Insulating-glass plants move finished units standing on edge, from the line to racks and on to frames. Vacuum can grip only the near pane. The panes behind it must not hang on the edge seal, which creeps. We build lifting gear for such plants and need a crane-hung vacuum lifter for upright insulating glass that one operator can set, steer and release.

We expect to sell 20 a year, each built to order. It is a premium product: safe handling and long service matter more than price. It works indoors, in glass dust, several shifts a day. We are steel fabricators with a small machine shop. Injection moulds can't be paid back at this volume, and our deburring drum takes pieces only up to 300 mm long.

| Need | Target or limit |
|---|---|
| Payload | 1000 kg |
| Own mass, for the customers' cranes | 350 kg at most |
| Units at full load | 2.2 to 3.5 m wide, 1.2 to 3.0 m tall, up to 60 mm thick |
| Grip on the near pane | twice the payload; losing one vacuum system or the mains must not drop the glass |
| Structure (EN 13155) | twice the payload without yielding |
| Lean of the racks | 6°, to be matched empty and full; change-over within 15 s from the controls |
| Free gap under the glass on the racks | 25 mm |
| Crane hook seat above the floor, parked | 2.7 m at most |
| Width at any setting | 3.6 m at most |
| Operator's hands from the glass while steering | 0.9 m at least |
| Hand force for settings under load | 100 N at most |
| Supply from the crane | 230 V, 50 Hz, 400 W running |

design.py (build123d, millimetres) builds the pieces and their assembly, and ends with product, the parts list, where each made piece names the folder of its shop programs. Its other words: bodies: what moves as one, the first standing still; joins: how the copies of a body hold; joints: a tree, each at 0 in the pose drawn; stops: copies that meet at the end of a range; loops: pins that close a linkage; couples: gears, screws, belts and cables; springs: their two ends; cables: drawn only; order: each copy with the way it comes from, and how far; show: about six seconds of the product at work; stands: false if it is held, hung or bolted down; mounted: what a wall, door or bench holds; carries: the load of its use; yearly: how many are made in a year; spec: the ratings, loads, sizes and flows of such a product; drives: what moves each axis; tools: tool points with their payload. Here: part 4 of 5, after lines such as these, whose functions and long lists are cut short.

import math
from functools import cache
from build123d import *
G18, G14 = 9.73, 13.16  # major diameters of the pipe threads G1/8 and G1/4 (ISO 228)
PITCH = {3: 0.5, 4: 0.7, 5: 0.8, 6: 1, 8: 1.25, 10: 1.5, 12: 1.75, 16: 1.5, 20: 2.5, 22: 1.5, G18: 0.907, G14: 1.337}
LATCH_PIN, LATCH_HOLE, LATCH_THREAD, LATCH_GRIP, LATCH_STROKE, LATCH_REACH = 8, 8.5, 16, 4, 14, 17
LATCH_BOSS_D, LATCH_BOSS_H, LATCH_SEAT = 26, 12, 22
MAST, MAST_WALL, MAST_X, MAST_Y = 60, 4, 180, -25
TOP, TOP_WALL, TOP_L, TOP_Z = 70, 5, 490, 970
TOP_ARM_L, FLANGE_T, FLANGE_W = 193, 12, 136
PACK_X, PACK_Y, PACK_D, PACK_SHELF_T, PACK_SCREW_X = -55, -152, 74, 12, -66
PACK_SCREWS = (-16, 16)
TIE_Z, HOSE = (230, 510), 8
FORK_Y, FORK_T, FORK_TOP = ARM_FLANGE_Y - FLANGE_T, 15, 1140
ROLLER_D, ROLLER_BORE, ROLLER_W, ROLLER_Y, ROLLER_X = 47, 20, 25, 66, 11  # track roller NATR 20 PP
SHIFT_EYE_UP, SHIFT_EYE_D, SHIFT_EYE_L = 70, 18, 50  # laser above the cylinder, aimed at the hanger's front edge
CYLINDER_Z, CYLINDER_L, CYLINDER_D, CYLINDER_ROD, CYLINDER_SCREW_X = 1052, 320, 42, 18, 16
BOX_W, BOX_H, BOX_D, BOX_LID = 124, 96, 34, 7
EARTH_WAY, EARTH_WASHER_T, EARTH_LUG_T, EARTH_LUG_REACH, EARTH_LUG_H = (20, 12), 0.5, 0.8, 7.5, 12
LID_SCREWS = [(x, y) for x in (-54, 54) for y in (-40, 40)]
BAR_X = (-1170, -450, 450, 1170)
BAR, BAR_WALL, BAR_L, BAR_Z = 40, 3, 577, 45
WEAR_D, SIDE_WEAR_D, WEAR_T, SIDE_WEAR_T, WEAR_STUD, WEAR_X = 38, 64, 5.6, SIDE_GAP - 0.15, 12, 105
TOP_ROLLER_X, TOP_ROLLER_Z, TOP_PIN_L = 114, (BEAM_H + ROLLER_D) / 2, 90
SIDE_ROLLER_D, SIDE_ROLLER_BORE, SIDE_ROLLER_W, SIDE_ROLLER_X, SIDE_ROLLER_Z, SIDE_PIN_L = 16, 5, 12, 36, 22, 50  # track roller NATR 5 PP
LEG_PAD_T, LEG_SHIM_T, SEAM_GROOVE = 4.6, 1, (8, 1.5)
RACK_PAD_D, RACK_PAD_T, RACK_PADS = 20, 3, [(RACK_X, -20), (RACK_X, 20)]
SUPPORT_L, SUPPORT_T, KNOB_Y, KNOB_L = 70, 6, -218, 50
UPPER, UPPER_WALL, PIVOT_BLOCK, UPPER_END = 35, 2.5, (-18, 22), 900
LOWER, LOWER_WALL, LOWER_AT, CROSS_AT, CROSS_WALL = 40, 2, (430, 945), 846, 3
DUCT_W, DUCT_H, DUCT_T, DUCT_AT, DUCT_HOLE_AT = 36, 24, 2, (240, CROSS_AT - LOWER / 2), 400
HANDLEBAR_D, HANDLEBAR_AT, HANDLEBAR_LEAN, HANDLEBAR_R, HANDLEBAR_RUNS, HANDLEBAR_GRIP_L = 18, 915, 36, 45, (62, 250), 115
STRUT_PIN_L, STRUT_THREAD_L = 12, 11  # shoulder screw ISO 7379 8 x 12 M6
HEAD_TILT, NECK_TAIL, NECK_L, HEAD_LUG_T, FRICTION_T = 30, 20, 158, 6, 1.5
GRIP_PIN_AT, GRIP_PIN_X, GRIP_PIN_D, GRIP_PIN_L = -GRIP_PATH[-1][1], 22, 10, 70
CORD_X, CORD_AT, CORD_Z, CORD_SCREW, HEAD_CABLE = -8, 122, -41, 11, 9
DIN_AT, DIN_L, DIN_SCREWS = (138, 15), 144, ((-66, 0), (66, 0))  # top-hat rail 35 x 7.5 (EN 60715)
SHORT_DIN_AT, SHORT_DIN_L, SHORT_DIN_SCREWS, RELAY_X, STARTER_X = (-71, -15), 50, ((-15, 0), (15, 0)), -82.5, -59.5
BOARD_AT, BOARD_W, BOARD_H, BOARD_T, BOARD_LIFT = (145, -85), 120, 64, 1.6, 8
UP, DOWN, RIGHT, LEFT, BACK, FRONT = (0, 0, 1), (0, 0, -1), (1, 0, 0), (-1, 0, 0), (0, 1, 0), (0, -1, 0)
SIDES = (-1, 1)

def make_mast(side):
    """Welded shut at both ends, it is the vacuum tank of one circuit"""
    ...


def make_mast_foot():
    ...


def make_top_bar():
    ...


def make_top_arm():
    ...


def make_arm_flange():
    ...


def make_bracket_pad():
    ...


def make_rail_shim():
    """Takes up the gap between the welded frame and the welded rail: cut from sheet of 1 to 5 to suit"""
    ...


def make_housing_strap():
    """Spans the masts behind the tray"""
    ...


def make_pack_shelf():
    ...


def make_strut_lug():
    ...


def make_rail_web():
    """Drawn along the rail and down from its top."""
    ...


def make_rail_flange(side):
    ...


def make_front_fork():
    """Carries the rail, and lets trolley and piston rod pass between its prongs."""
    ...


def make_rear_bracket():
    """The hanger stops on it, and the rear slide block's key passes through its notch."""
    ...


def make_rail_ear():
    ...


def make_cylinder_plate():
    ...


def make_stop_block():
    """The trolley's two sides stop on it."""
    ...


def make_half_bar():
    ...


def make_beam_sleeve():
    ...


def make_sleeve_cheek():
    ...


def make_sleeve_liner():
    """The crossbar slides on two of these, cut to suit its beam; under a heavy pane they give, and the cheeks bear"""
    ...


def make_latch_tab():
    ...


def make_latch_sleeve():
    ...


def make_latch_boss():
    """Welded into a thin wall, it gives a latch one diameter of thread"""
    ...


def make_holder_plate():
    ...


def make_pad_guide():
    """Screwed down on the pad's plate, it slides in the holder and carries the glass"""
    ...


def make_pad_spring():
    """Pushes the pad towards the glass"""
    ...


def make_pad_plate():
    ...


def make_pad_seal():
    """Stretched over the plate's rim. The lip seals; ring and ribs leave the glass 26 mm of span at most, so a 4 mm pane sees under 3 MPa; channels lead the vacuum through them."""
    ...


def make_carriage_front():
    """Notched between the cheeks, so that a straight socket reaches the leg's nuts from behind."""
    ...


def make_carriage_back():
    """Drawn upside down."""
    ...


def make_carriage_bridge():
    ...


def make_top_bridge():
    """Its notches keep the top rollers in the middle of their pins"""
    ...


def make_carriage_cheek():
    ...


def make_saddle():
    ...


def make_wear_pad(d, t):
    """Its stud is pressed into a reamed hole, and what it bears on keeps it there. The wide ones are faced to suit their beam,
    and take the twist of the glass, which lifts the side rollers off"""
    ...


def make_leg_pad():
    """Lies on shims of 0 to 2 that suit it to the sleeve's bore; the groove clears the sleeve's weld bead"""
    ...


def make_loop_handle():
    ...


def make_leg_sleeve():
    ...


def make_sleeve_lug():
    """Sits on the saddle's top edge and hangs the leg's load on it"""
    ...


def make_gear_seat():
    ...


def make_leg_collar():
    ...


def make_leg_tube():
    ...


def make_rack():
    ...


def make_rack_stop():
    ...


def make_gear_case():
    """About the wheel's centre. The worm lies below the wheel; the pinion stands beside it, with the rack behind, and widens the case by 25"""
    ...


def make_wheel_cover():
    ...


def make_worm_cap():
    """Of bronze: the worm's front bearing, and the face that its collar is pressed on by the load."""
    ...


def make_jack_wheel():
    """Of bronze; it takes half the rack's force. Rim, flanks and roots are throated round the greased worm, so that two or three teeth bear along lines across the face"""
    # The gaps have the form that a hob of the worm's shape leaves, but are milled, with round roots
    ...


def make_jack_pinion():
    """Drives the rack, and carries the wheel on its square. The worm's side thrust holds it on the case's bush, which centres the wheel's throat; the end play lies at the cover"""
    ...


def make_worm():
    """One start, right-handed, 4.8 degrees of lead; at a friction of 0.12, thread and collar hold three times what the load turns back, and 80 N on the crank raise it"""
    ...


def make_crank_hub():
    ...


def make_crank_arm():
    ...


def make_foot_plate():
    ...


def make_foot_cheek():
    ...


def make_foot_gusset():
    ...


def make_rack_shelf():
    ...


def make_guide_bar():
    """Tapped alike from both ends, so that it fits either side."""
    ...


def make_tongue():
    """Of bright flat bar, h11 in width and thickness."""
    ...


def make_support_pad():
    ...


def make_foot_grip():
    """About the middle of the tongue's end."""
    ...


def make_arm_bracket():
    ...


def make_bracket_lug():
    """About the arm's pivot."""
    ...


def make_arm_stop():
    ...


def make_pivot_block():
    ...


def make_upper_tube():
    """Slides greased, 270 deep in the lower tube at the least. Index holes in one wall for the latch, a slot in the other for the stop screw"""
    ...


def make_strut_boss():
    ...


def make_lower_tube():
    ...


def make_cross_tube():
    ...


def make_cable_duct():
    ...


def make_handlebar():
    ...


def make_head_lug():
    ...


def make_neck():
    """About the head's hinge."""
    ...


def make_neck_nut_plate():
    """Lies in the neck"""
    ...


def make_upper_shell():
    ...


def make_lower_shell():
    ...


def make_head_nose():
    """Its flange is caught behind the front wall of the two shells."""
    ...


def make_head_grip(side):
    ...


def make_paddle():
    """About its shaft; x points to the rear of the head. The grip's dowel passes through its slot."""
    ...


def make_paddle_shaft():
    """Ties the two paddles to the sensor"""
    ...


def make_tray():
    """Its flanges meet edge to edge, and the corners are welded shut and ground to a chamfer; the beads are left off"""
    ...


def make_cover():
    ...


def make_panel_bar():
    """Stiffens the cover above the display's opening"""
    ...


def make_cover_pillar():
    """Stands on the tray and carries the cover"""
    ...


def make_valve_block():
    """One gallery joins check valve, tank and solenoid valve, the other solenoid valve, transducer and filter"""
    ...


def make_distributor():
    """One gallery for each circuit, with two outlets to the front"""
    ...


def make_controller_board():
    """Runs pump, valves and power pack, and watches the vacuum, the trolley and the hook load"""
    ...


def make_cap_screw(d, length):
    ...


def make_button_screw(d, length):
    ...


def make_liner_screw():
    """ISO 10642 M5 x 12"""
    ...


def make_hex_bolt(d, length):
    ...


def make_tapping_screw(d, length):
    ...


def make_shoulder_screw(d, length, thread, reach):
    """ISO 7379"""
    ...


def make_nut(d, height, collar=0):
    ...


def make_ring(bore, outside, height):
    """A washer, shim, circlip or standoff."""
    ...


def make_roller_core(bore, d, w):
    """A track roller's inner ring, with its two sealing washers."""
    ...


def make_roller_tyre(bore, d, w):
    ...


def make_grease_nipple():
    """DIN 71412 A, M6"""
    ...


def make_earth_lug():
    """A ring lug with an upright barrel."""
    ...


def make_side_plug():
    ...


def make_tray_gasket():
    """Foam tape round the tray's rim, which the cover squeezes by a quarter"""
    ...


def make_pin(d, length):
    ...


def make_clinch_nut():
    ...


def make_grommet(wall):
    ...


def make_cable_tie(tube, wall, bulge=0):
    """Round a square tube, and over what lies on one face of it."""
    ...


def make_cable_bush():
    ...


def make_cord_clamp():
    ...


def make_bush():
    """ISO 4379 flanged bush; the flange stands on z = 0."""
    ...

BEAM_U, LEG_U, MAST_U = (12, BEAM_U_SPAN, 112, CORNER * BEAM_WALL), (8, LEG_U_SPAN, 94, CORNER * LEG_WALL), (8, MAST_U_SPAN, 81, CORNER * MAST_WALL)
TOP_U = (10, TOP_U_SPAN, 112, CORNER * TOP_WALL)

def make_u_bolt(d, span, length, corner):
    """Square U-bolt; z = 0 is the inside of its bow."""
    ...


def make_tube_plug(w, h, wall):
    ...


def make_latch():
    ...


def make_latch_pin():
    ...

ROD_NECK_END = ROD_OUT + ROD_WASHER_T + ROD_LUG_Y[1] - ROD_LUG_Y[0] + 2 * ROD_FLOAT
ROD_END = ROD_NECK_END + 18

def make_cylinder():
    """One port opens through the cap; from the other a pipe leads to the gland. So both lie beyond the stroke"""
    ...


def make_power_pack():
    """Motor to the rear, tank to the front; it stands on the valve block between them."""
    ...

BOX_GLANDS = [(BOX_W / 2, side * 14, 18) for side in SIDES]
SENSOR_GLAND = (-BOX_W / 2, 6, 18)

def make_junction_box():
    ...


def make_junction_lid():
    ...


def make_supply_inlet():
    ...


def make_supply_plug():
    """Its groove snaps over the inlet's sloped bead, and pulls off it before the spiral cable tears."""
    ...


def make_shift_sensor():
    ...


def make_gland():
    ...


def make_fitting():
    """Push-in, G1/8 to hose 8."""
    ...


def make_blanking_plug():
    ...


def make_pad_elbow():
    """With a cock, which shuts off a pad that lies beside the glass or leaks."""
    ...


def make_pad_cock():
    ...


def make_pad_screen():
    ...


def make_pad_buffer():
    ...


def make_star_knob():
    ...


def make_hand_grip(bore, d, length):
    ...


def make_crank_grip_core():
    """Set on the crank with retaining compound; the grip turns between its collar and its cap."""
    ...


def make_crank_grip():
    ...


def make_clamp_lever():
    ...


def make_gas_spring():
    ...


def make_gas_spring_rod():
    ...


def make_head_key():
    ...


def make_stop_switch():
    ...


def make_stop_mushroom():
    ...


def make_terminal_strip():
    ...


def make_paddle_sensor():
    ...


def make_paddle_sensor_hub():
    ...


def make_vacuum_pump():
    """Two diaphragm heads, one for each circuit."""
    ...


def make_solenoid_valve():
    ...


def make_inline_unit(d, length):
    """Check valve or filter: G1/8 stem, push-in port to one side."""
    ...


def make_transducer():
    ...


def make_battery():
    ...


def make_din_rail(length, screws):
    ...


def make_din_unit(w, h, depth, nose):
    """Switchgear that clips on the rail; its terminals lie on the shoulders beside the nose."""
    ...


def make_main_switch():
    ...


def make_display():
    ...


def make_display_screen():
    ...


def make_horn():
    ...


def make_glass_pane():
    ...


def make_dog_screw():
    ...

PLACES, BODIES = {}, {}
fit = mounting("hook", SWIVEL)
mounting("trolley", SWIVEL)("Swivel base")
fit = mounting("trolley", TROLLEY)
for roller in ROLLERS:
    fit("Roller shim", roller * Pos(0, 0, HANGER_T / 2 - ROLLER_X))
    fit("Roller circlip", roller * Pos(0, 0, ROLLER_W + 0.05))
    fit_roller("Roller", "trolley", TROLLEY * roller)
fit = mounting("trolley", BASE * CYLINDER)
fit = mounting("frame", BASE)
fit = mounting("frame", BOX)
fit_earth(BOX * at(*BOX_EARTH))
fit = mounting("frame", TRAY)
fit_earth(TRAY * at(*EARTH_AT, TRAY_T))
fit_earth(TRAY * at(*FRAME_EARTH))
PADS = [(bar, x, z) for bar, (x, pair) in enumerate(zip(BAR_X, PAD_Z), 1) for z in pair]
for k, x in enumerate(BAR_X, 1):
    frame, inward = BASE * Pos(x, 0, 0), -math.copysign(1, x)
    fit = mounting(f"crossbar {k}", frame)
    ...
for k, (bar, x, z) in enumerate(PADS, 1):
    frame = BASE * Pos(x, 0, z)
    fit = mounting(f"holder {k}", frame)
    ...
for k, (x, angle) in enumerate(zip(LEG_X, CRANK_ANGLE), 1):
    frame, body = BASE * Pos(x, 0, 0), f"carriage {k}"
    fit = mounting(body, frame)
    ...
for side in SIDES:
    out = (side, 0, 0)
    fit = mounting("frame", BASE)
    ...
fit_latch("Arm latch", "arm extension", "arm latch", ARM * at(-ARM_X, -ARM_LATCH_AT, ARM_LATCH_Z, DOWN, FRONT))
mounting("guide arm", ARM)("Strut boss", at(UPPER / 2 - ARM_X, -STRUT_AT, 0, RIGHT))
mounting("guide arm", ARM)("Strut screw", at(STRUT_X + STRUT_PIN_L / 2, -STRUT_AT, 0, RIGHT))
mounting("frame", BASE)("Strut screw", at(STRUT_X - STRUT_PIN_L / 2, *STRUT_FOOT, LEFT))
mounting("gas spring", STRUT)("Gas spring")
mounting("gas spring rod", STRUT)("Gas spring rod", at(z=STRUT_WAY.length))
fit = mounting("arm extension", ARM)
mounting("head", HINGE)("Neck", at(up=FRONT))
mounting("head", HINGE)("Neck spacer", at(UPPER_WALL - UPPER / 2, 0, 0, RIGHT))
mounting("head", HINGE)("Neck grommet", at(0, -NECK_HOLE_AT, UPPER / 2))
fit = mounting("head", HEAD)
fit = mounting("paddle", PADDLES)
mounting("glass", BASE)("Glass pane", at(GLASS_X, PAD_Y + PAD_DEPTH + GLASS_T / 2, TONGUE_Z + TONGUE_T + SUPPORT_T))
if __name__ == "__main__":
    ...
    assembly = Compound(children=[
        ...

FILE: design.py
        *[place * make_mast(-1) for place in PLACES["Left mast"]],  # Left mast
        *[place * make_mast(1) for place in PLACES["Right mast"]],  # Right mast
        *[place * make_mast_foot() for place in PLACES["Mast foot"]],  # Mast foot
        *[place * make_u_bolt(*BEAM_U) for place in PLACES["Beam U-bolt"]],  # Beam U-bolt
        *[place * make_nut(12, 10.8, 3.6) for place in PLACES["Beam nut"]],  # Beam nut
        *[place * make_distributor() for place in PLACES["Distributor"]],  # Distributor
        *[place * make_cap_screw(6, 20) for place in PLACES["Distributor screw"]],  # Distributor screw
        *[place * make_fitting() for place in PLACES["Outlet fitting"]],  # Outlet fitting
        *[place * make_blanking_plug() for place in PLACES["Gallery plug"]],  # Gallery plug
        *[place * make_fitting() for place in PLACES["Gallery fitting"]],  # Gallery fitting
        *[place * make_top_bar() for place in PLACES["Top bar"]],  # Top bar
        *[place * make_tube_plug(TOP, TOP, TOP_WALL) for place in PLACES["Top bar plug"]],  # Top bar plug
        *[place * make_top_arm() for place in PLACES["Top arm"]],  # Top arm
        *[place * make_grommet(TOP_WALL) for place in PLACES["Top arm grommet"]],  # Top arm grommet
        *[place * make_cable_tie(MAST, MAST_WALL) for place in PLACES["Cable tie"]],  # Cable tie
        *[place * make_cable_tie(MAST, MAST_WALL, HOSE + 0.5) for place in PLACES["Hose tie"]],  # Hose tie
        *[place * make_arm_flange() for place in PLACES["Arm flange"]],  # Arm flange
        *[place * make_bracket_pad() for place in PLACES["Bracket pad"]],  # Bracket pad
        *[place * make_rail_shim() for place in PLACES["Rail shim"]],  # Rail shim
        *[place * make_housing_strap() for place in PLACES["Housing strap"]],  # Housing strap
        *[place * make_pack_shelf() for place in PLACES["Pack shelf"]],  # Pack shelf
        *[place * make_strut_lug() for place in PLACES["Strut lug"]],  # Strut lug
        *[place * make_rail_web() for place in PLACES["Rail web"]],  # Rail web
        *[place * make_rail_flange(-1) for place in PLACES["Left rail flange"]],  # Left rail flange
        *[place * make_rail_flange(1) for place in PLACES["Right rail flange"]],  # Right rail flange
        *[place * make_front_fork() for place in PLACES["Front fork"]],  # Front fork
        *[place * make_rear_bracket() for place in PLACES["Rear bracket"]],  # Rear bracket
        *[place * make_cap_screw(10, 25) for place in PLACES["Rail screw"]],  # Rail screw
        *[place * make_pin(10, FLANGE_T + FORK_T - 1) for place in PLACES["Rail pin"]],  # Rail pin
        *[place * make_u_bolt(*TOP_U) for place in PLACES["Top U-bolt"]],  # Top U-bolt
        *[place * make_nut(10, 8.4, 3) for place in PLACES["Top nut"]],  # Top nut
        *[place * make_rail_ear() for place in PLACES["Rail ear"]],  # Rail ear
        *[place * make_cylinder_plate() for place in PLACES["Cylinder plate"]],  # Cylinder plate
        *[place * make_cap_screw(8, 25) for place in PLACES["Cylinder plate screw"]],  # Cylinder plate screw
        *[place * make_cylinder() for place in PLACES["Shift cylinder"]],  # Shift cylinder
        *[place * make_shift_sensor() for place in PLACES["Shift sensor"]],  # Shift sensor
        *[place * make_stop_block() for place in PLACES["Stop block"]],  # Stop block
        *[place * make_cap_screw(8, 35) for place in PLACES["Stop block screw"]],  # Stop block screw
        *[place * make_power_pack() for place in PLACES["Power pack"]],  # Power pack
        *[place * make_cap_screw(8, 25) for place in PLACES["Pack screw"]],  # Pack screw
        *[place * make_junction_box() for place in PLACES["Junction box"]],  # Junction box
        *[place * make_cap_screw(4, 12) for place in PLACES["Junction box screw"]],  # Junction box screw
        *[place * make_cable_bush() for place in PLACES["Cable bush"]],  # Cable bush
        *[place * make_ring(4.3, 8, EARTH_WASHER_T) for place in PLACES["Earth washer"]],  # Earth washer
        *[place * make_earth_lug() for place in PLACES["Earth lug"]],  # Earth lug
        *[place * make_button_screw(4, 8) for place in PLACES["Earth screw"]],  # Earth screw
        *[place * make_junction_lid() for place in PLACES["Junction lid"]],  # Junction lid
        *[place * make_button_screw(4, 16) for place in PLACES["Lid screw"]],  # Lid screw
        *[place * make_supply_inlet() for place in PLACES["Supply inlet"]],  # Supply inlet
        *[place * make_supply_plug() for place in PLACES["Supply plug"]],  # Supply plug
        *[place * make_gland() for place in PLACES["Sensor gland"]],  # Sensor gland
        *[place * make_tray() for place in PLACES["Tray"]],  # Tray
        *[place * make_button_screw(6, 8) for place in PLACES["Tray screw"]],  # Tray screw
        *[place * make_fitting() for place in PLACES["Tank fitting"]],  # Tank fitting
        *[place * make_gland() for place in PLACES["Housing gland"]],  # Housing gland
        *[place * make_nut(16, 5) for place in PLACES["Gland nut"]],  # Gland nut
        *[place * make_main_switch() for place in PLACES["Main switch"]],  # Main switch
        *[place * make_vacuum_pump() for place in PLACES["Vacuum pump"]],  # Vacuum pump
        *[place * make_battery() for place in PLACES["Battery"]],  # Battery
        *[place * make_cap_screw(4, 12) for place in PLACES["Pump screw"]],  # Pump screw
        *[place * make_valve_block() for place in PLACES["Valve block"]],  # Valve block
        *[place * make_cap_screw(4, 35) for place in PLACES["Valve block screw"]],  # Valve block screw
        *[place * make_solenoid_valve() for place in PLACES["Solenoid valve"]],  # Solenoid valve
        *[place * make_cap_screw(4, 20) for place in PLACES["Valve screw"]],  # Valve screw
        *[place * make_fitting() for place in PLACES["Block fitting"]],  # Block fitting
        *[place * make_transducer() for place in PLACES["Vacuum transducer"]],  # Vacuum transducer
        *[place * make_inline_unit(16, 28) for place in PLACES["Check valve"]],  # Check valve
        *[place * make_inline_unit(22, 36) for place in PLACES["Vacuum filter"]],  # Vacuum filter
        *[place * make_din_rail(DIN_L, DIN_SCREWS) for place in PLACES["DIN rail"]],  # DIN rail
        *[place * make_din_rail(SHORT_DIN_L, SHORT_DIN_SCREWS) for place in PLACES["Short DIN rail"]],  # Short DIN rail
        *[place * make_button_screw(4, 8) for place in PLACES["DIN rail screw"]],  # DIN rail screw
        *[place * make_din_unit(48, 124, 134, 96) for place in PLACES["Power supply"]],  # Power supply
        *[place * make_din_unit(18, 86, 76, 45) for place in PLACES["Circuit breaker"]],  # Circuit breaker
        *[place * make_din_unit(45, 70, 76, 36) for place in PLACES["Reversing contactor"]],  # Reversing contactor
        *[place * make_din_unit(22.5, 99, 114, 40) for place in PLACES["Soft starter"]],  # Soft starter
        *[place * make_din_unit(22.5, 99, 114, 40) for place in PLACES["Safety relay"]],  # Safety relay
        *[place * make_din_unit(10, 58, 45, 20) for place in PLACES["Earth block"]],  # Earth block
        *[place * make_clinch_nut() for place in PLACES["Clinch nut"]],  # Clinch nut
        *[place * make_ring(3, 4.2, BOARD_LIFT) for place in PLACES["Board standoff"]],  # Board standoff
        *[place * make_controller_board() for place in PLACES["Controller board"]],  # Controller board
        *[place * make_button_screw(3, 6) for place in PLACES["Board screw"]],  # Board screw
        *[place * make_cover_pillar() for place in PLACES["Cover pillar"]],  # Cover pillar
        *[place * make_button_screw(6, 12) for place in PLACES["Pillar screw"]],  # Pillar screw
        *[place * make_cover() for place in PLACES["Cover"]],  # Cover
        *[place * make_tray_gasket() for place in PLACES["Tray gasket"]],  # Tray gasket
        *[place * make_button_screw(6, 12) for place in PLACES["Cover screw"]],  # Cover screw
        *[place * make_panel_bar() for place in PLACES["Panel bar"]],  # Panel bar
        *[place * make_side_plug() for place in PLACES["Side plug"]],  # Side plug
        *[place * make_display() for place in PLACES["Display"]],  # Display
        *[place * make_display_screen() for place in PLACES["Display screen"]],  # Display screen
        *[place * make_horn() for place in PLACES["Horn"]],  # Horn
        *[place * make_nut(22, 5) for place in PLACES["Horn nut"]],  # Horn nut
        *[place * make_beam_sleeve() for place in PLACES["Beam sleeve"]],  # Beam sleeve
        *[place * make_sleeve_cheek() for place in PLACES["Sleeve cheek"]],  # Sleeve cheek
        *[place * make_sleeve_liner() for place in PLACES["Sleeve liner"]],  # Sleeve liner
        *[place * make_liner_screw() for place in PLACES["Liner screw"]],  # Liner screw
        *[place * make_half_bar() for place in PLACES["Half bar"]],  # Half bar
        *[place * make_tube_plug(BAR, BAR, BAR_WALL) for place in PLACES["Bar plug"]],  # Bar plug
        *[place * make_cap_screw(6, 8) for place in PLACES["Bar stop screw"]],  # Bar stop screw
        *[place * make_latch_tab() for place in PLACES["Latch tab"]],  # Latch tab
        *[place * make_latch_boss() for place in PLACES["Latch boss"]],  # Latch boss
        *[place * make_latch() for place in PLACES["Bar latch"]],  # Bar latch
        *[place * make_latch_pin() for place in PLACES["Bar latch pin"]],  # Bar latch pin
        *[place * make_latch_sleeve() for place in PLACES["Latch sleeve"]],  # Latch sleeve
        *[place * make_holder_plate() for place in PLACES["Holder plate"]],  # Holder plate
        *[place * make_pad_spring() for place in PLACES["Pad spring"]],  # Pad spring
        *[place * make_latch() for place in PLACES["Pad latch"]],  # Pad latch
        *[place * make_latch_pin() for place in PLACES["Pad latch pin"]],  # Pad latch pin
        *[place * make_pad_plate() for place in PLACES["Pad plate"]],  # Pad plate
        *[place * make_pad_seal() for place in PLACES["Suction cup"]],  # Suction cup
        *[place * make_pad_buffer() for place in PLACES["Pad buffer"]],  # Pad buffer
        *[place * make_pad_guide() for place in PLACES["Pad guide"]],  # Pad guide
        *[place * make_cap_screw(6, 40) for place in PLACES["Pad guide screw"]],  # Pad guide screw
        *[place * make_pad_screen() for place in PLACES["Pad screen"]],  # Pad screen
        *[place * make_pad_elbow() for place in PLACES["Pad elbow"]],  # Pad elbow
        *[place * make_pad_cock() for place in PLACES["Pad cock"]],  # Pad cock
        *[place * make_carriage_front() for place in PLACES["Carriage front"]],  # Carriage front
        *[place * make_carriage_back() for place in PLACES["Carriage back"]],  # Carriage back
        *[place * make_carriage_bridge() for place in PLACES["Carriage bridge"]],  # Carriage bridge
        *[place * make_top_bridge() for place in PLACES["Top bridge"]],  # Top bridge
        *[place * make_pin(ROLLER_BORE, TOP_PIN_L) for place in PLACES["Top roller pin"]],  # Top roller pin
        *[place * make_roller_core(ROLLER_BORE, ROLLER_D, ROLLER_W) for place in PLACES["Top roller inner ring"]],  # Top roller inner ring
        *[place * make_roller_tyre(ROLLER_BORE, ROLLER_D, ROLLER_W) for place in PLACES["Top roller outer ring"]],  # Top roller outer ring
        *[place * make_pin(SIDE_ROLLER_BORE, SIDE_PIN_L) for place in PLACES["Side roller pin"]],  # Side roller pin
        *[place * make_roller_core(SIDE_ROLLER_BORE, SIDE_ROLLER_D, SIDE_ROLLER_W) for place in PLACES["Side roller inner ring"]],  # Side roller inner ring
        *[place * make_roller_tyre(SIDE_ROLLER_BORE, SIDE_ROLLER_D, SIDE_ROLLER_W) for place in PLACES["Side roller outer ring"]],  # Side roller outer ring
        *[place * make_carriage_cheek() for place in PLACES["Carriage cheek"]],  # Carriage cheek
        *[place * make_saddle() for place in PLACES["Saddle"]],  # Saddle
        *[place * make_wear_pad(SIDE_WEAR_D, SIDE_WEAR_T) for place in PLACES["Side wear pad"]],  # Side wear pad
        *[place * make_wear_pad(WEAR_D, WEAR_T) for place in PLACES["Wear pad"]],  # Wear pad
        *[place * make_loop_handle() for place in PLACES["Loop handle"]],  # Loop handle
        *[place * make_cap_screw(10, 20) for place in PLACES["Handle screw"]],  # Handle screw
        *[place * make_latch() for place in PLACES["Carriage latch"]],  # Carriage latch
        *[place * make_latch_pin() for place in PLACES["Carriage latch pin"]],  # Carriage latch pin
        *[place * make_u_bolt(*LEG_U) for place in PLACES["Leg U-bolt"]],  # Leg U-bolt
        *[place * make_nut(8, 6.8, 2.4) for place in PLACES["Leg nut"]],  # Leg nut
        *[place * make_leg_sleeve() for place in PLACES["Leg sleeve"]],  # Leg sleeve
        *[place * make_sleeve_lug() for place in PLACES["Sleeve lug"]],  # Sleeve lug
        *[place * make_leg_collar() for place in PLACES["Leg collar"]],  # Leg collar
        *[place * make_button_screw(4, 12) for place in PLACES["Collar screw"]],  # Collar screw
        *[place * make_gear_seat() for place in PLACES["Gear seat"]],  # Gear seat
        *[place * make_wear_pad(RACK_PAD_D, RACK_PAD_T) for place in PLACES["Rack pad"]],  # Rack pad
        *[place * make_gear_case() for place in PLACES["Gear case"]],  # Gear case
        *[place * make_pin(6, 20) for place in PLACES["Case dowel"]],  # Case dowel
        *[place * make_wheel_cover() for place in PLACES["Wheel cover"]],  # Wheel cover
        *[place * make_cap_screw(4, 12) for place in PLACES["Wheel cover screw"]],  # Wheel cover screw
        *[place * make_grease_nipple() for place in PLACES["Grease nipple"]],  # Grease nipple
        *[place * make_worm_cap() for place in PLACES["Worm cap"]],  # Worm cap
        *[place * make_cap_screw(6, 20) for place in PLACES["Worm cap screw"]],  # Worm cap screw
        *[place * make_cap_screw(6, 100) for place in PLACES["Long case screw"]],  # Long case screw
        *[place * make_cap_screw(6, 70) for place in PLACES["Short case screw"]],  # Short case screw
        *[place * make_bush() for place in PLACES["Flanged bush"]],  # Flanged bush
        *[place * make_jack_wheel() for place in PLACES["Jack wheel"]],  # Jack wheel
        *[place * make_jack_pinion() for place in PLACES["Jack pinion"]],  # Jack pinion
        *[place * make_worm() for place in PLACES["Worm"]],  # Worm
        *[place * make_crank_hub() for place in PLACES["Crank hub"]],  # Crank hub
        *[place * make_crank_arm() for place in PLACES["Crank arm"]],  # Crank arm
        *[place * make_crank_grip() for place in PLACES["Crank grip"]],  # Crank grip
        *[place * make_crank_grip_core() for place in PLACES["Crank grip core"]],  # Crank grip core
        *[place * make_ring(6.4, 18, 1.6) for place in PLACES["Crank washer"]],  # Crank washer
        *[place * make_cap_screw(6, 12) for place in PLACES["Crank screw"]],  # Crank screw
        *[place * make_leg_tube() for place in PLACES["Leg tube"]],  # Leg tube
        *[place * make_ring(13, 37, LEG_SHIM_T) for place in PLACES["Leg shim"]],  # Leg shim
        *[place * make_leg_pad() for place in PLACES["Leg pad"]],  # Leg pad
        *[place * make_foot_plate() for place in PLACES["Foot plate"]],  # Foot plate
        *[place * make_foot_cheek() for place in PLACES["Foot cheek"]],  # Foot cheek
        *[place * make_foot_gusset() for place in PLACES["Foot gusset"]],  # Foot gusset
        *[place * make_rack_shelf() for place in PLACES["Rack shelf"]],  # Rack shelf
        *[place * make_rack() for place in PLACES["Rack"]],  # Rack
        *[place * make_rack_stop() for place in PLACES["Rack stop"]],  # Rack stop
        *[place * make_pin(6, 36) for place in PLACES["Rack pin"]],  # Rack pin
        *[place * make_hex_bolt(10, 30) for place in PLACES["Rack bolt"]],  # Rack bolt
        *[place * make_guide_bar() for place in PLACES["Guide bar"]],  # Guide bar
        *[place * make_cap_screw(8, 30) for place in PLACES["Guide screw"]],  # Guide screw
        *[place * make_tongue() for place in PLACES["Tongue"]],  # Tongue
        *[place * make_support_pad() for place in PLACES["Support pad"]],  # Support pad
        *[place * make_cap_screw(8, 12) for place in PLACES["Tongue stop screw"]],  # Tongue stop screw
        *[place * make_foot_grip() for place in PLACES["Foot grip"]],  # Foot grip
        *[place * make_pin(6, 24) for place in PLACES["Foot grip pin"]],  # Foot grip pin
        *[place * make_star_knob() for place in PLACES["Star knob"]],  # Star knob
        *[place * make_arm_bracket() for place in PLACES["Arm bracket"]],  # Arm bracket
        *[place * make_u_bolt(*MAST_U) for place in PLACES["Mast U-bolt"]],  # Mast U-bolt
        *[place * make_nut(8, 6.8, 2.4) for place in PLACES["Bracket nut"]],  # Bracket nut
        *[place * make_bracket_lug() for place in PLACES["Bracket lug"]],  # Bracket lug
        *[place * make_arm_stop() for place in PLACES["Arm stop"]],  # Arm stop
        *[place * make_cap_screw(10, 25) for place in PLACES["Arm stop screw"]],  # Arm stop screw
        *[place * make_cap_screw(10, 12) for place in PLACES["Arm rest screw"]],  # Arm rest screw
        *[place * make_shoulder_screw(16, 40, 12, 18) for place in PLACES["Pivot screw"]],  # Pivot screw
        *[place * make_nut(12, 6) for place in PLACES["Pivot nut"]],  # Pivot nut
        *[place * make_pivot_block() for place in PLACES["Pivot block"]],  # Pivot block
        *[place * make_upper_tube() for place in PLACES["Upper tube"]],  # Upper tube
        *[place * make_lower_tube() for place in PLACES["Lower tube"]],  # Lower tube
        *[place * make_tube_plug(LOWER, LOWER, LOWER_WALL) for place in PLACES["Arm plug"]],  # Arm plug
        *[place * make_handlebar() for place in PLACES["Handlebar"]],  # Handlebar
        *[place * make_hand_grip(HANDLEBAR_D, 28, HANDLEBAR_GRIP_L) for place in PLACES["Handlebar grip"]],  # Handlebar grip
        *[place * make_latch() for place in PLACES["Arm latch"]],  # Arm latch
        *[place * make_latch_pin() for place in PLACES["Arm latch pin"]],  # Arm latch pin
        *[place * make_strut_boss() for place in PLACES["Strut boss"]],  # Strut boss
        *[place * make_shoulder_screw(8, STRUT_PIN_L, 6, STRUT_THREAD_L) for place in PLACES["Strut screw"]],  # Strut screw
        *[place * make_gas_spring() for place in PLACES["Gas spring"]],  # Gas spring
        *[place * make_gas_spring_rod() for place in PLACES["Gas spring rod"]],  # Gas spring rod
        *[place * make_dog_screw() for place in PLACES["Arm stop plug"]],  # Arm stop plug
        *[place * make_cross_tube() for place in PLACES["Cross tube"]],  # Cross tube
        *[place * make_cable_tie(LOWER, CROSS_WALL, HEAD_CABLE + 0.5) for place in PLACES["Head cable tie"]],  # Head cable tie
        *[place * make_cable_duct() for place in PLACES["Cable duct"]],  # Cable duct
        *[place * make_grommet(DUCT_T) for place in PLACES["Duct grommet"]],  # Duct grommet
        *[place * make_head_lug() for place in PLACES["Head lug"]],  # Head lug
        *[place * make_ring(8.2, 30, FRICTION_T) for place in PLACES["Friction washer"]],  # Friction washer
        *[place * make_clamp_lever() for place in PLACES["Clamp lever"]],  # Clamp lever
        *[place * make_nut(8, 6.5) for place in PLACES["Clamp nut"]],  # Clamp nut
        *[place * make_neck() for place in PLACES["Neck"]],  # Neck
        *[place * make_ring(8.4, 16, UPPER - 2 * UPPER_WALL) for place in PLACES["Neck spacer"]],  # Neck spacer
        *[place * make_grommet(UPPER_WALL) for place in PLACES["Neck grommet"]],  # Neck grommet
        *[place * make_upper_shell() for place in PLACES["Upper shell"]],  # Upper shell
        *[place * make_lower_shell() for place in PLACES["Lower shell"]],  # Lower shell
        *[place * make_head_nose() for place in PLACES["Head nose"]],  # Head nose
        *[place * make_head_grip(-1) for place in PLACES["Left grip"]],  # Left grip
        *[place * make_head_grip(1) for place in PLACES["Right grip"]],  # Right grip
        *[place * make_pin(GRIP_PIN_D, GRIP_PIN_L) for place in PLACES["Grip dowel"]],  # Grip dowel
        *[place * make_ring(5.3, 10, 1) for place in PLACES["Neck washer"]],  # Neck washer
        *[place * make_cap_screw(5, 16) for place in PLACES["Neck screw"]],  # Neck screw
        *[place * make_neck_nut_plate() for place in PLACES["Neck nut plate"]],  # Neck nut plate
        *[place * make_tapping_screw(3.5, 16) for place in PLACES["Shell screw"]],  # Shell screw
        *[place * make_head_key() for place in PLACES["Head key"]],  # Head key
        *[place * make_stop_switch() for place in PLACES["Emergency stop"]],  # Emergency stop

        *[place * make_stop_mushroom() for place in PLACES["Emergency stop mushroom"]],  # Emergency stop mushroom
        *[place * make_nut(22, 5) for place in PLACES["Stop button nut"]],  # Stop button nut
        *[place * make_terminal_strip() for place in PLACES["Head terminal strip"]],  # Head terminal strip
        *[place * make_paddle_sensor() for place in PLACES["Paddle sensor"]],  # Paddle sensor
        *[place * make_cord_clamp() for place in PLACES["Cord clamp"]],  # Cord clamp
        *[place * make_tapping_screw(2.9, 9.5) for place in PLACES["Sensor screw"]],  # Sensor screw
        *[place * make_paddle_shaft() for place in PLACES["Paddle shaft"]],  # Paddle shaft
        *[place * make_paddle_sensor_hub() for place in PLACES["Paddle sensor hub"]],  # Paddle sensor hub
        *[place * make_paddle() for place in PLACES["Paddle"]],  # Paddle
        *[place * make_pin(3, 30) for place in PLACES["Paddle pin"]],  # Paddle pin
        *[place * make_glass_pane() for place in PLACES["Glass pane"]],  # Glass pane
    ])


# ---------------------------------------------------------------- pieces

S355, ALLOY, ALUMINIUM, ACETAL = "structural steel S355", "alloy steel 42CrMo4", "aluminium 6061-T6", "acetal (POM)"
RED, BLACK, ZINC, GREY, ORANGE = "#e8301f paint", "black paint", "zinc steel", "#646b84 plastic", "#f59a1e plastic"
LATCH = "spring latch M16 x 1.5, pin 8, stroke 14, with its own spring"
EYE = "swivel M20 with a fork for round slings, 3.15 t, on its own ball bearing"
RAM = "double-acting hydraulic cylinder, bore 32, rod 18, stroke 260, 160 bar"
ROLLER, SIDE_ROLLER = "sealed track roller NATR 20 PP, 20 x 47 x 25", "sealed track roller NATR 5 PP, 5 x 16 x 12"
COCK = "swivel elbow G1/4 with shut-off cock, for hose 8"
CRANK_GRIP = "revolving grip 24 x 95 on a steel core, for rod 14"
STRUT_UNIT = "friction gas spring, 750 N out and 900 N in, stroke 130, with 400 N of friction"
MAINS_BOX = "junction box 124 x 96 x 41 with 230 V terminals"
PULL_PLUG = "pull-apart cable plug with inlet M16, lets go at 60 N, covered sockets on the cable's side, keyed for 230 V or for control"
STOP_BUTTON = "emergency stop button 22 mm, 24 V 3 A, two contacts, normally closed"
ROCKER = "Hall rocker sensor 5 V with centring spring, clamp hub and a 24 V contact that closes off centre, 25 degrees each way"
PANEL = "panel display 96 x 96, 5 V, serial"


def made(folder, material, finish):
    return {"folder": folder, "material": material, "finish": finish}


def standard(name):
    return {"bought": name, "finish": ZINC}


def unit(name, material, finish, grams, *threads):
    return {"bought": name, "material": material, "finish": finish, "grams": grams, "threads": list(threads)}


def male(d, length, start=0, pitch=None, x=0):
    return {"male": True, "d": d, "pitch": pitch or PITCH[d], "from": [x, 0, start], "to": [x, 0, start - length]}


def female(d, start, end):
    return {"male": False, "d": d, "pitch": PITCH[d], "from": list(start), "to": list(end)}


def u_threads(d, span, length, corner):
    return [male(d, 35, length, x=side * span / 2) for side in SIDES]


PIECES = {
    "Swivel eye": unit(EYE, "steel", RED, 700),
    "Round sling": unit("round sling 3 t, EN 1492-2", "fabric", "#f0e23c fabric", 350),
    "Load pin": unit("load-measuring pin 20 x 61, 3.15 t, for a sling fork, with radio head and battery", "steel", RED, 230),
    "Load pin lock": unit("spring pin ISO 8752 4 x 36", "steel", "steel", 2),
    "Swivel base": unit(EYE, "steel", "blackened steel", 700, male(20, 27)),
    "Hanger": made("hanger", S355, ZINC),
    "Trolley deck": made("trolley_deck", S355, ZINC),
    "Trolley side": made("trolley_side", S355, ZINC),
    "Eye boss": made("eye_boss", S355, ZINC),
    "Slide block": made("slide_block", ACETAL, "white plastic"),
    "Slide block screw": standard("ISO4762 M6x20"),
    "Roller axle": made("roller_axle", ALLOY, "steel"),
    "Roller shim": unit("shim ring DIN 988 20 x 28 x 1", "steel", "steel", 2),
    "Roller inner ring": unit(ROLLER, "steel", "steel", 90),
    "Roller circlip": unit("circlip DIN 471 20 x 1.2", "steel", "blackened steel", 2),
    "Roller outer ring": unit(ROLLER, "steel", "steel", 150),
    "Shift cylinder rod": unit(RAM, "steel", "chrome", 800, male(10, ROD_END - ROD_NECK_END, ROD_END)),
    "Neck thrust washer": unit("heavy washer 13 x 30 x 4", "steel", ZINC, 18),
    "Nut thrust washer": unit("heavy washer 10.5 x 30 x 4", "steel", ZINC, 19),
    "Rod nut": standard("ISO7040 M10"),
    "Beam": made("beam", S355, ZINC),
    "Beam plug": unit("ribbed tube plug 80 x 60 x 8", "LDPE", "black plastic", 19),
    "Beam stop screw": standard("ISO4762 M8x10"),
    "Left mast": made("left_mast", S355, RED),
    "Right mast": made("right_mast", S355, RED),
    "Mast foot": made("mast_foot", S355, RED),
    "Beam U-bolt": unit("square U-bolt M12, 60 x 112 inside, grade 8.8", "steel", ZINC, 270, *u_threads(*BEAM_U)),
    "Beam nut": standard("ISO7040 M12"),
    "Distributor": made("distributor", ALUMINIUM, "aluminium"),
    "Distributor screw": standard("ISO4762 M6x20"),
    "Outlet fitting": unit("push-in fitting G1/8 for hose 8", "brass", "nickel", 12, male(G18, 5.5)),
    "Gallery plug": unit("blanking plug G1/8", "brass", "nickel", 8, male(G18, 5.5)),
    "Gallery fitting": unit("push-in fitting G1/8 for hose 8", "brass", "nickel", 12, male(G18, 5.5)),
    "Top bar": made("top_bar", S355, RED),
    "Top bar plug": unit("ribbed tube plug 70 x 70", "LDPE", "black plastic", 22),
    "Top arm": made("top_arm", S355, RED),
    "Top arm grommet": unit("cable grommet 18 x 22 for a wall of 5", "rubber EPDM", "black rubber", 2),
    "Cable tie": {**unit("cable tie 7.6 x 300", "PA6", "black plastic", 3), "flexible": True},
    "Hose tie": {**unit("cable tie 7.6 x 300", "PA6", "black plastic", 3), "flexible": True},
    "Arm flange": made("arm_flange", S355, RED),
    "Bracket pad": made("bracket_pad", S355, RED),
    "Rail shim": made("rail_shim", S355, ZINC),
    "Housing strap": made("housing_strap", S355, RED),
    "Pack shelf": made("pack_shelf", S355, RED),
    "Strut lug": made("strut_lug", S355, RED),
    "Rail web": made("rail_web", S355, ZINC),
    "Left rail flange": made("left_rail_flange", S355, ZINC),
    "Right rail flange": made("right_rail_flange", S355, ZINC),
    "Front fork": made("front_fork", S355, ZINC),
    "Rear bracket": made("rear_bracket", S355, ZINC),
    "Rail screw": standard("ISO4762 M10x25"),
    "Rail pin": unit("spring pin ISO 8752 10 x 26", "steel", "steel", 10),
    "Top U-bolt": unit("square U-bolt M10, 70 x 112 inside, grade 8.8", "steel", ZINC, 190, *u_threads(*TOP_U)),
    "Top nut": standard("ISO7040 M10"),
    "Rail ear": made("rail_ear", S355, ZINC),
    "Cylinder plate": made("cylinder_plate", S355, ZINC),
    "Cylinder plate screw": standard("ISO4762 M8x25"),
    "Shift sensor": unit("laser distance sensor M18 x 1, class 1, 100 to 500 mm, 24 V 40 mA", "brass", "nickel", 60, male(SHIFT_EYE_D, 18, pitch=1)),
    "Shift cylinder": unit(RAM, "steel", "steel", 1900, *[female(8, (side * CYLINDER_SCREW_X, 0, 0), (side * CYLINDER_SCREW_X, 0, 16)) for side in SIDES]),
    "Stop block": made("stop_block", S355, ZINC),
    "Stop block screw": standard("ISO4762 M8x35"),
    "Power pack": unit("reversible hydraulic power pack 24 V 200 W, 100 bar, 0.7 l/min, with tank, relief and load-holding valves", "steel", BLACK, 3600, *[female(8, (PACK_SCREW_X - PACK_X, y, 0), (PACK_SCREW_X - PACK_X, y, 16)) for y in PACK_SCREWS]),
    "Pack screw": standard("ISO4762 M8x25"),
    "Junction box": unit(MAINS_BOX, "PC V0", "#8e95a8 plastic", 130, *[female(4, (x, y, BOX_D), (x, y, BOX_D - 14)) for x, y in LID_SCREWS], *[female(16, (x, y, z), (x - 3, y, z)) for x, y, z in BOX_GLANDS],
                         female(16, SENSOR_GLAND, (SENSOR_GLAND[0] + 3, *SENSOR_GLAND[1:]))),
    "Junction box screw": standard("ISO4762 M4x12"),
    "Cable bush": unit("cable grommet 23 x 26 for a wall of 30", "rubber EPDM", "black rubber", 5),
    "Earth washer": unit("toothed washer DIN 6797 M4", "steel", ZINC, 0.1),
    "Earth lug": unit("ring lug M4, 90 degrees, for 1.5 mm2", "copper", "nickel", 1),
    "Earth screw": standard("ISO7380 M4x8"),
    "Junction lid": unit(MAINS_BOX, "PC V0", "#8e95a8 plastic", 50),
    "Lid screw": standard("ISO7380 M4x16"),
    "Supply inlet": unit(PULL_PLUG, "PA6 V0", "black plastic", 12, male(16, 8)),
    "Supply plug": unit(PULL_PLUG, "PA6 V0", "black plastic", 18),
    "Sensor gland": {"bought": "GLAND M16", "finish": "black plastic"},
    "Tray": made("tray", "steel DC01", RED),
    "Tray screw": standard("ISO7380 M6x8"),
    "Tank fitting": unit("push-in fitting G1/8 for hose 8", "brass", "nickel", 12, male(G18, 5.5)),
    "Housing gland": {"bought": "GLAND M16", "finish": "black plastic"},
    "Gland nut": unit("gland lock nut M16 x 1.5", "PA6", "black plastic", 2, female(16, (0, 0, 0), (0, 0, 5))),
    "Main switch": {"bought": "SWITCH rocker", "finish": "black plastic"},
    "Vacuum pump": unit("twin-head diaphragm vacuum pump 24 V 90 W, 2 x 25 l/min, 80 kPa", "aluminium", "aluminium", 2600),
    "Battery": unit("NiMH battery pack 14.4 V 1 Ah with fuse", "PVC", "blue plastic", 260),
    "Pump screw": standard("ISO4762 M4x12"),
    "Valve block": made("valve_block", ALUMINIUM, "aluminium"),
    "Valve block screw": standard("ISO4762 M4x35"),
    "Solenoid valve": unit("bistable 3/2 vacuum valve 24 V 2.5 W, with flange seals", "aluminium", "black plastic", 120),
    "Valve screw": standard("ISO4762 M4x20"),
    "Block fitting": unit("push-in fitting G1/8 for hose 8", "brass", "nickel", 12, male(G18, 5.5)),
    "Vacuum transducer": unit("vacuum transducer G1/8, 5 V, 0 to -100 kPa", "stainless steel 304", "stainless steel", 45, male(G18, 5.5)),
    "Check valve": unit("check valve with swivel stem G1/8 for hose 8", "brass", "nickel", 35, male(G18, 5.5)),
    "Vacuum filter": unit("vacuum dust filter with swivel stem G1/8 for hose 8, 50 um", "PA6", "blue plastic", 25, male(G18, 5.5)),
    "DIN rail": unit("top-hat rail 35 x 7.5, 144 long", "steel", ZINC, 50),
    "Short DIN rail": unit("top-hat rail 35 x 7.5, 50 long", "steel", ZINC, 17),
    "DIN rail screw": standard("ISO7380 M4x8"),
    "Power supply": unit("DIN-rail power supply 230 V to 24 V 20 A, 30 A for 4 s", "aluminium", "aluminium", 830),
    "Circuit breaker": unit("circuit breaker 230 V C6, 1 pole and neutral", "PA6 V0", "white plastic", 120),
    "Reversing contactor": unit("reversing DC contactor 24 V 25 A, coils 2 W", "PA6 V0", "grey plastic", 340),
    "Soft starter": unit("DC motor soft starter 24 V, current limit 16 A, with fuse 20 A", "PA6 V0", "grey plastic", 140),
    "Safety relay": unit("two-channel emergency stop relay 24 V 2 W, monitored reset, two contacts 6 A", "PA6 V0", "yellow plastic", 190),
    "Earth block": unit("protective earth terminal block, four conductors of 2.5 mm2", "PA6 V0", "#9ac43c plastic", 20),
    "Clinch nut": standard("CLINCH M4"),
    "Board standoff": standard("STANDOFF M3x8"),
    "Controller board": made("controller_board", "FR4", "green plastic"),
    "Board screw": standard("ISO7380 M3x6"),
    "Cover pillar": made("cover_pillar", ALUMINIUM, "aluminium"),
    "Pillar screw": standard("ISO7380 M6x12"),
    "Cover": made("cover", "ABS V0", "#e8301f plastic"),
    "Tray gasket": unit("self-adhesive EPDM foam tape 10 x 5", "foam", "black rubber", 7),
    "Cover screw": standard("ISO7380 M6x12"),
    "Panel bar": made("panel_bar", ALUMINIUM, "aluminium"),
    "Side plug": unit("blind grommet for a hole of 12", "rubber EPDM", "black rubber", 1),
    "Display": unit(PANEL, "PC V0", "#20242e plastic", 160),
    "Display screen": unit(PANEL, "PC", "#22c060 plastic", 10),
    "Horn": unit("panel horn 12 to 24 V 20 mA, 22 mm", "PC V0", "red plastic", 20, male(22, 14)),
    "Horn nut": unit("panel nut M22 x 1.5", "PA6", "black plastic", 2, female(22, (0, 0, 0), (0, 0, 5))),
    "Beam sleeve": made("beam_sleeve", S355, ZINC),
    "Sleeve cheek": made("sleeve_cheek", S355, ZINC),
    "Sleeve liner": made("sleeve_liner", ACETAL, "white plastic"),
    "Liner screw": standard("ISO10642 M5x12"),
    "Half bar": made("half_bar", S355, ZINC),
    "Bar plug": unit("ribbed tube plug 40 x 40 x 3", "LDPE", "black plastic", 8),
    "Bar stop screw": standard("ISO4762 M6x8"),
    "Latch tab": made("latch_tab", S355, ZINC),
    "Latch boss": made("latch_boss", S355, ZINC),
    "Bar latch": unit(LATCH, "steel", ZINC, 52, male(LATCH_THREAD, LATCH_BOSS_H + LATCH_GRIP, LATCH_BOSS_H)),
    "Bar latch pin": unit(LATCH, "steel", ZINC, 62),
    "Latch sleeve": made("latch_sleeve", S355, ZINC),
    "Holder plate": made("holder_plate", S355, ZINC),
    "Pad spring": made("pad_spring", "stainless steel 304", "stainless steel"),
    "Pad latch": unit(LATCH, "steel", ZINC, 52, male(LATCH_THREAD, LATCH_BOSS_H + LATCH_GRIP, LATCH_BOSS_H)),
    "Pad latch pin": unit(LATCH, "steel", ZINC, 62),
    "Pad plate": made("pad_plate", ALUMINIUM, RED),
    "Suction cup": made("suction_cup", "rubber EPDM", "#c9cbd2 rubber"),
    "Pad buffer": unit("rubber buffer 20 x 23 with M6 stud", "rubber NR", "black rubber", 15, male(6, 9)),
    "Pad guide": made("pad_guide", "stainless steel 303", "stainless steel"),
    "Pad guide screw": standard("ISO4762 M6x40"),
    "Pad screen": unit("screw-in screen G1/4, 60 mesh", "brass", "brass", 4, male(G14, 5)),
    "Pad elbow": unit(COCK, "brass", "black plastic", 44, male(G14, 8)),
    "Pad cock": unit(COCK, "brass", "black plastic", 8),
    "Carriage front": made("carriage_front", S355, ZINC),
    "Carriage back": made("carriage_back", S355, ZINC),
    "Carriage bridge": made("carriage_bridge", S355, ZINC),
    "Top bridge": made("top_bridge", S355, ZINC),
    "Top roller pin": standard("ISO2338 20x90"),
    "Top roller inner ring": unit(ROLLER, "steel", "steel", 90),
    "Top roller outer ring": unit(ROLLER, "steel", "steel", 150),
    "Side roller pin": standard("ISO2338 5x50"),
    "Side roller inner ring": unit(SIDE_ROLLER, "steel", "steel", 6),
    "Side roller outer ring": unit(SIDE_ROLLER, "steel", "steel", 8),
    "Carriage cheek": made("carriage_cheek", S355, ZINC),
    "Saddle": made("saddle", S355, ZINC),
    "Side wear pad": made("side_wear_pad", ACETAL, "white plastic"),
    "Wear pad": made("wear_pad", ACETAL, "white plastic"),
    "Loop handle": made("loop_handle", "mild steel S235", BLACK),
    "Handle screw": standard("ISO4762 M10x20"),
    "Carriage latch": unit(LATCH, "steel", ZINC, 52, male(LATCH_THREAD, LATCH_BOSS_H + LATCH_GRIP, LATCH_BOSS_H)),
    "Carriage latch pin": unit(LATCH, "steel", ZINC, 62),
    "Leg U-bolt": unit("square U-bolt M8, 70 x 94 inside, grade 8.8", "steel", ZINC, 106, *u_threads(*LEG_U)),
    "Leg nut": standard("ISO7040 M8"),
    "Leg sleeve": made("leg_sleeve", S355, RED),
    "Sleeve lug": made("sleeve_lug", S355, RED),
    "Leg collar": made("leg_collar", ACETAL, "white plastic"),
    "Collar screw": standard("ISO7380 M4x12"),
    "Gear seat": made("gear_seat", S355, RED),
    "Rack pad": made("rack_pad", ACETAL, "white plastic"),
    "Gear case": made("gear_case", ALUMINIUM, BLACK),
    "Case dowel": standard("ISO2338 6x20"),
    "Wheel cover": made("wheel_cover", ALUMINIUM, BLACK),
    "Wheel cover screw": standard("ISO4762 M4x12"),
    "Grease nipple": unit("grease nipple DIN 71412 A M6", "steel", ZINC, 3, male(6, 5.5)),
    "Worm cap": made("worm_cap", "phosphor bronze", BLACK),
    "Worm cap screw": standard("ISO4762 M6x20"),
    "Long case screw": standard("ISO4762 M6x100"),
    "Short case screw": standard("ISO4762 M6x70"),
    "Flanged bush": unit("flanged bronze bush ISO 4379 16 x 20 x 12", "phosphor bronze", "bronze", 16),
    "Jack wheel": made("jack_wheel", "phosphor bronze", "bronze"),
    "Jack pinion": made("jack_pinion", ALLOY, "steel"),
    "Worm": made("worm", ALLOY, "steel"),
    "Crank hub": made("crank_hub", S355, BLACK),
    "Crank arm": made("crank_arm", S355, BLACK),
    "Crank grip": unit(CRANK_GRIP, "PA6", "black plastic", 28),
    "Crank grip core": unit(CRANK_GRIP, "steel", ZINC, 48),
    "Crank washer": unit("large washer ISO 7093 M6", "steel", ZINC, 3),
    "Crank screw": standard("ISO4762 M6x12"),
    "Leg tube": made("leg_tube", S355, ZINC),
    "Leg shim": unit("shim ring 13 x 37 x 1", "steel", ZINC, 7),
    "Leg pad": made("leg_pad", ACETAL, "white plastic"),
    "Foot plate": made("foot_plate", S355, ZINC),
    "Foot cheek": made("foot_cheek", S355, ZINC),
    "Foot gusset": made("foot_gusset", S355, ZINC),
    "Rack shelf": made("rack_shelf", S355, ZINC),
    "Rack": made("rack", "steel C45", "blackened steel"),
    "Rack stop": made("rack_stop", S355, BLACK),
    "Rack pin": unit("spring pin ISO 8752 6 x 36", "steel", "steel", 6),
    "Rack bolt": standard("ISO4017 M10x30"),
    "Guide bar": made("guide_bar", "aluminium 7075-T6", "aluminium"),
    "Guide screw": standard("ISO4762 M8x30"),
    "Tongue": made("tongue", ALLOY, ZINC),
    "Support pad": made("support_pad", "rubber NBR", "black rubber"),
    "Tongue stop screw": standard("ISO4762 M8x12"),
    "Foot grip": made("foot_grip", "PA12", "#23252d plastic"),
    "Foot grip pin": unit("spring pin ISO 8752 6 x 24", "steel", "steel", 4),
    "Star knob": unit("star knob DIN 6336 56 with steel stud M10 x 50", "steel", "black plastic", 70, male(10, KNOB_L)),
    "Arm bracket": made("arm_bracket", S355, ZINC),
    "Mast U-bolt": unit("square U-bolt M8, 60 x 81 inside, grade 8.8", "steel", ZINC, 92, *u_threads(*MAST_U)),
    "Bracket nut": standard("ISO7040 M8"),
    "Bracket lug": made("bracket_lug", S355, ZINC),
    "Arm stop": made("arm_stop", S355, ZINC),
    "Arm stop screw": standard("ISO4762 M10x25"),
    "Arm rest screw": standard("ISO4762 M10x12"),
    "Pivot screw": unit("shoulder screw ISO 7379 16 x 40 M12", "steel", "blackened steel", 112, male(12, 18, -40)),
    "Pivot nut": standard("ISO4035 M12"),
    "Pivot block": made("pivot_block", S355, ZINC),
    "Upper tube": made("upper_tube", S355, ZINC),
    "Lower tube": made("lower_tube", S355, ZINC),
    "Arm plug": unit("ribbed tube plug 40 x 40 x 2", "LDPE", "black plastic", 8),
    "Handlebar": made("handlebar", S355, ZINC),
    "Handlebar grip": unit("push-on grip 28 x 119 for rod 18", "rubber NBR", "#23252d rubber", 55),
    "Arm latch": unit(LATCH, "steel", ZINC, 52, male(LATCH_THREAD, LATCH_BOSS_H + LATCH_GRIP, LATCH_BOSS_H)),
    "Arm latch pin": unit(LATCH, "steel", ZINC, 62),
    "Strut boss": made("strut_boss", S355, ZINC),
    "Strut screw": unit("shoulder screw ISO 7379 8 x 12 M6, thread lock", "steel", ZINC, 12, male(6, STRUT_THREAD_L, -STRUT_PIN_L)),
    "Gas spring": unit(STRUT_UNIT, "steel", ZINC, 170),
    "Gas spring rod": unit(STRUT_UNIT, "steel", "chrome", 80),
    "Arm stop plug": unit("dog-point screw plug M16 x 1.5", "steel", ZINC, 18, male(LATCH_THREAD, LATCH_BOSS_H + LATCH_GRIP, LATCH_BOSS_H)),
    "Cross tube": made("cross_tube", S355, ZINC),
    "Head cable tie": {**unit("cable tie 7.6 x 300", "PA6", "black plastic", 3), "flexible": True},
    "Cable duct": made("cable_duct", S355, ZINC),
    "Duct grommet": unit("cable grommet 18 x 22 for a wall of 2", "rubber EPDM", "black rubber", 2),
    "Head lug": made("head_lug", S355, ZINC),
    "Friction washer": unit("friction washer 8 x 30 x 1.5", "phenolic laminate", "brown plastic", 2),
    "Clamp lever": unit("adjustable clamp lever M8 x 63", "steel", BLACK, 110, male(8, 63)),
    "Clamp nut": unit("weld nut DIN 929 M8", "steel", ZINC, 6, female(8, (0, 0, 0), (0, 0, 6.5))),
    "Neck": made("neck", S355, ZINC),
    "Neck spacer": unit("steel spacer 8.4 x 16 x 30", "steel", ZINC, 34),
    "Neck grommet": unit("cable grommet 18 x 22 for a wall of 2.5", "rubber EPDM", "black rubber", 2),
    "Upper shell": made("upper_shell", "PA12", GREY),
    "Lower shell": made("lower_shell", "PA12", GREY),
    "Head nose": made("head_nose", "PA12", GREY),
    "Left grip": made("left_grip", "PA12", "black plastic"),
    "Right grip": made("right_grip", "PA12", "black plastic"),
    "Grip dowel": standard("ISO2338 10x70"),
    "Neck washer": standard("ISO7089 M5"),
    "Neck screw": standard("ISO4762 M5x16"),
    "Neck nut plate": made("neck_nut_plate", S355, ZINC),
    "Shell screw": standard("TAPPING 3.5x16"),
    "Head key": unit("sealed push key 24 V 0.1 A, 13 x 28", "PA6", ORANGE, 7),
    "Emergency stop": unit(STOP_BUTTON, "PA6", "yellow plastic", 25, male(22, 14)),
    "Emergency stop mushroom": unit(STOP_BUTTON, "PA6", "red plastic", 8),
    "Stop button nut": unit("panel nut M22 x 1.5", "PA6", "black plastic", 2, female(22, (0, 0, 0), (0, 0, 5))),
    "Head terminal strip": unit("plug-in terminal strip, 16 poles, 24 V 6 A", "PA6 V0", "green plastic", 14),
    "Paddle sensor": unit(ROCKER, "PA6-GF30", "black plastic", 30),
    "Cord clamp": unit("ribbed cord clamp for cable 9 to 10", "PA6", "black plastic", 1.5),
    "Sensor screw": standard("TAPPING 2.9x9.5"),
    "Paddle shaft": made("paddle_shaft", "stainless steel 303", "stainless steel"),
    "Paddle sensor hub": unit(ROCKER, "brass", "brass", 20),
    "Paddle": made("paddle", "PA12", ORANGE),
    "Paddle pin": unit("spring pin ISO 8752 3 x 30", "steel", "steel", 1),
    "Glass pane": {"bought": "float glass 10 mm", "material": "glass", "finish": "clear", "grams": 117000, "prop": True},
}


# ---------------------------------------------------------------- joins

def on(body, *names):
    """The copies of these pieces that move with that body."""
    return [copy for name in names for copy in BODIES[body] if copy.rpartition("-")[0] == name]


def one(body, name):
    return on(body, name)[0]


def place_of(copy):
    name, _, number = copy.rpartition("-")
    return PLACES[name][int(number) - 1]


def point(frame, *xyz):
    return [round(v, 4) for v in (frame * Pos(*xyz or (0, 0, 0))).position]


def way(frame, own=UP):
    return [round(v, 6) for v in (frame * Pos(own)).position - frame.position]


JOINS = []


def join(kind, these, those):
    """Pairs two lists of equal length in turn, and otherwise each with each."""
    JOINS.extend([a, b, kind] for a, b in (zip(these, those) if len(these) == len(those) else [(a, b) for a in these for b in those]))


def weld(body, name, *others):
    """MAG fillet welds."""
    for other in others:
        join("weld", on(body, name), on(body, other))


MASTS, FLANGES = on("frame", "Left mast", "Right mast"), on("frame", "Left rail flange", "Right rail flange")
join("weld", MASTS, on("frame", "Mast foot"))
join("weld", MASTS, on("frame", "Top bar"))
for strap in on("frame", "Housing strap"):
    join("weld", MASTS, [strap])
weld("frame", "Left mast", "Strut lug")
weld("frame", "Top bar", "Top arm", "Bracket pad")
weld("frame", "Top arm", "Arm flange", "Pack shelf")
join("weld", FLANGES, on("frame", "Rail web"))
weld("frame", "Rail web", "Front fork", "Rear bracket", "Rail ear")
weld("frame", "Arm bracket", "Bracket lug")
join("press", on("frame", "Beam"), on("frame", "Beam plug"))
join("press", on("frame", "Top bar"), on("frame", "Top bar plug"))
join("press", on("frame", "Tray"), on("frame", "Board standoff", "Clinch nut"))
join("snap", on("frame", "Main switch"), on("frame", "Tray"))
join("snap", on("frame", "Power supply", "Circuit breaker", "Reversing contactor", "Earth block"), on("frame", "DIN rail"))
join("snap", on("frame", "Safety relay", "Soft starter"), on("frame", "Short DIN rail"))
join("glue", on("frame", "Tray gasket"), on("frame", "Tray"))
join("press", on("frame", "Rail pin"), on("frame", "Front fork"))
join("press", on("hook", "Load pin lock"), on("hook", "Swivel eye"))
join("snap", on("frame", "Cable bush"), on("frame", "Arm flange"))
join("snap", on("frame", "Display", "Side plug"), on("frame", "Cover"))
join("snap", on("frame", "Supply plug"), on("frame", "Supply inlet"))
join("tie", on("frame", "Cable tie", "Hose tie"), [MASTS[0], *MASTS])
join("tie", on("arm extension", "Head cable tie"), on("arm extension", "Cross tube"))
for body, tube, grommet in (("frame", "Top arm", "Top arm grommet"), ("arm extension", "Cable duct", "Duct grommet"), ("head", "Neck", "Neck grommet")):
    join("snap", on(body, grommet), on(body, tube))
weld("trolley", "Trolley deck", "Hanger", "Trolley side", "Eye boss")
for axle, pair in zip(on("trolley", "Roller axle"), (slice(0, 2), slice(2, 4))):
    join("press", [axle], on("trolley", "Hanger") + on("trolley", "Roller inner ring")[pair])  # the hanger's is a transition fit, held by the circlips
    join("snap", on("trolley", "Roller circlip")[pair], [axle])
for k in range(1, len(BAR_X) + 1):
    body = f"crossbar {k}"
    weld(body, "Beam sleeve", "Sleeve cheek", "Half bar")
    for cheek in on(body, "Sleeve cheek"):
        join("weld", [cheek], on(body, "Half bar"))
    join("weld", on(body, "Latch tab"), [on(body, "Sleeve cheek")[BAR_X[k - 1] < 0]])
    weld(body, "Latch tab", "Latch boss")
    join("press", on(body, "Half bar"), on(body, "Bar plug"))
for k in range(1, len(PADS) + 1):
    weld(f"holder {k}", "Latch sleeve", "Holder plate", "Latch boss")
    join("snap", on(f"pad {k}", "Suction cup"), on(f"pad {k}", "Pad plate"))
for k in (1, 2):
    body, leg = f"carriage {k}", f"leg {k}"
    for bridge in ("Carriage bridge", "Top bridge"):
        weld(body, bridge, "Carriage front", "Carriage back")
    for plate in on(body, "Carriage front", "Carriage back"):
        join("press", on(body, "Top roller pin"), [plate])
    join("press", on(body, "Side roller pin"), on(body, "Carriage front", "Carriage front", "Carriage back", "Carriage back"))
    for roller in ("Top roller", "Side roller"):
        join("press", on(body, roller + " inner ring"), on(body, roller + " pin"))
    weld(body, "Carriage cheek", "Carriage front", "Saddle")
    weld(body, "Top bridge", "Latch boss")
    weld(body, "Leg sleeve", "Gear seat", "Sleeve lug")
    join("press", on(body, "Side wear pad"), 2 * on(body, "Carriage front", "Carriage back"))
    join("press", on(body, "Wear pad"), on(body, "Carriage bridge"))
    join("press", on(body, "Case dowel", "Rack pad"), on(body, "Gear seat"))
    join("press", on(body, "Flanged bush"), on(body, "Gear case", "Gear case", "Wheel cover"))
    weld(leg, "Foot plate", "Leg tube", "Foot cheek", "Foot gusset")
    weld(leg, "Foot cheek", "Leg tube", "Foot gusset", "Rack shelf")
    join("press", on(leg, "Leg pad"), on(leg, "Leg tube"))
    join("press", on(leg, "Rack pin"), on(leg, "Rack"))  # in the rack's soft ends; all spring pins are drawn as fitted, not at their larger free size
    weld(f"crank {k}", "Crank hub", "Crank arm")
    join("glue", on(f"crank {k}", "Crank grip core"), on(f"crank {k}", "Crank arm"))
    join("press", on(f"tongue {k}", "Foot grip pin"), on(f"tongue {k}", "Tongue"))
    join("glue", on(f"tongue {k}", "Support pad"), on(f"tongue {k}", "Tongue"))
weld("guide arm", "Pivot block", "Upper tube")
join("weld", on("guide arm", "Strut boss"), on("guide arm", "Upper tube")[:1])
join("press", on("guide arm", "Flanged bush"), sorted(2 * on("guide arm", "Pivot block")))
weld("arm extension", "Lower tube", "Latch sleeve", "Cross tube", "Handlebar")
weld("arm extension", "Cross tube", "Head lug", "Cable duct")
weld("arm extension", "Latch sleeve", "Latch boss")
join("weld", on("arm extension", "Clamp nut"), on("arm extension", "Head lug")[1:])
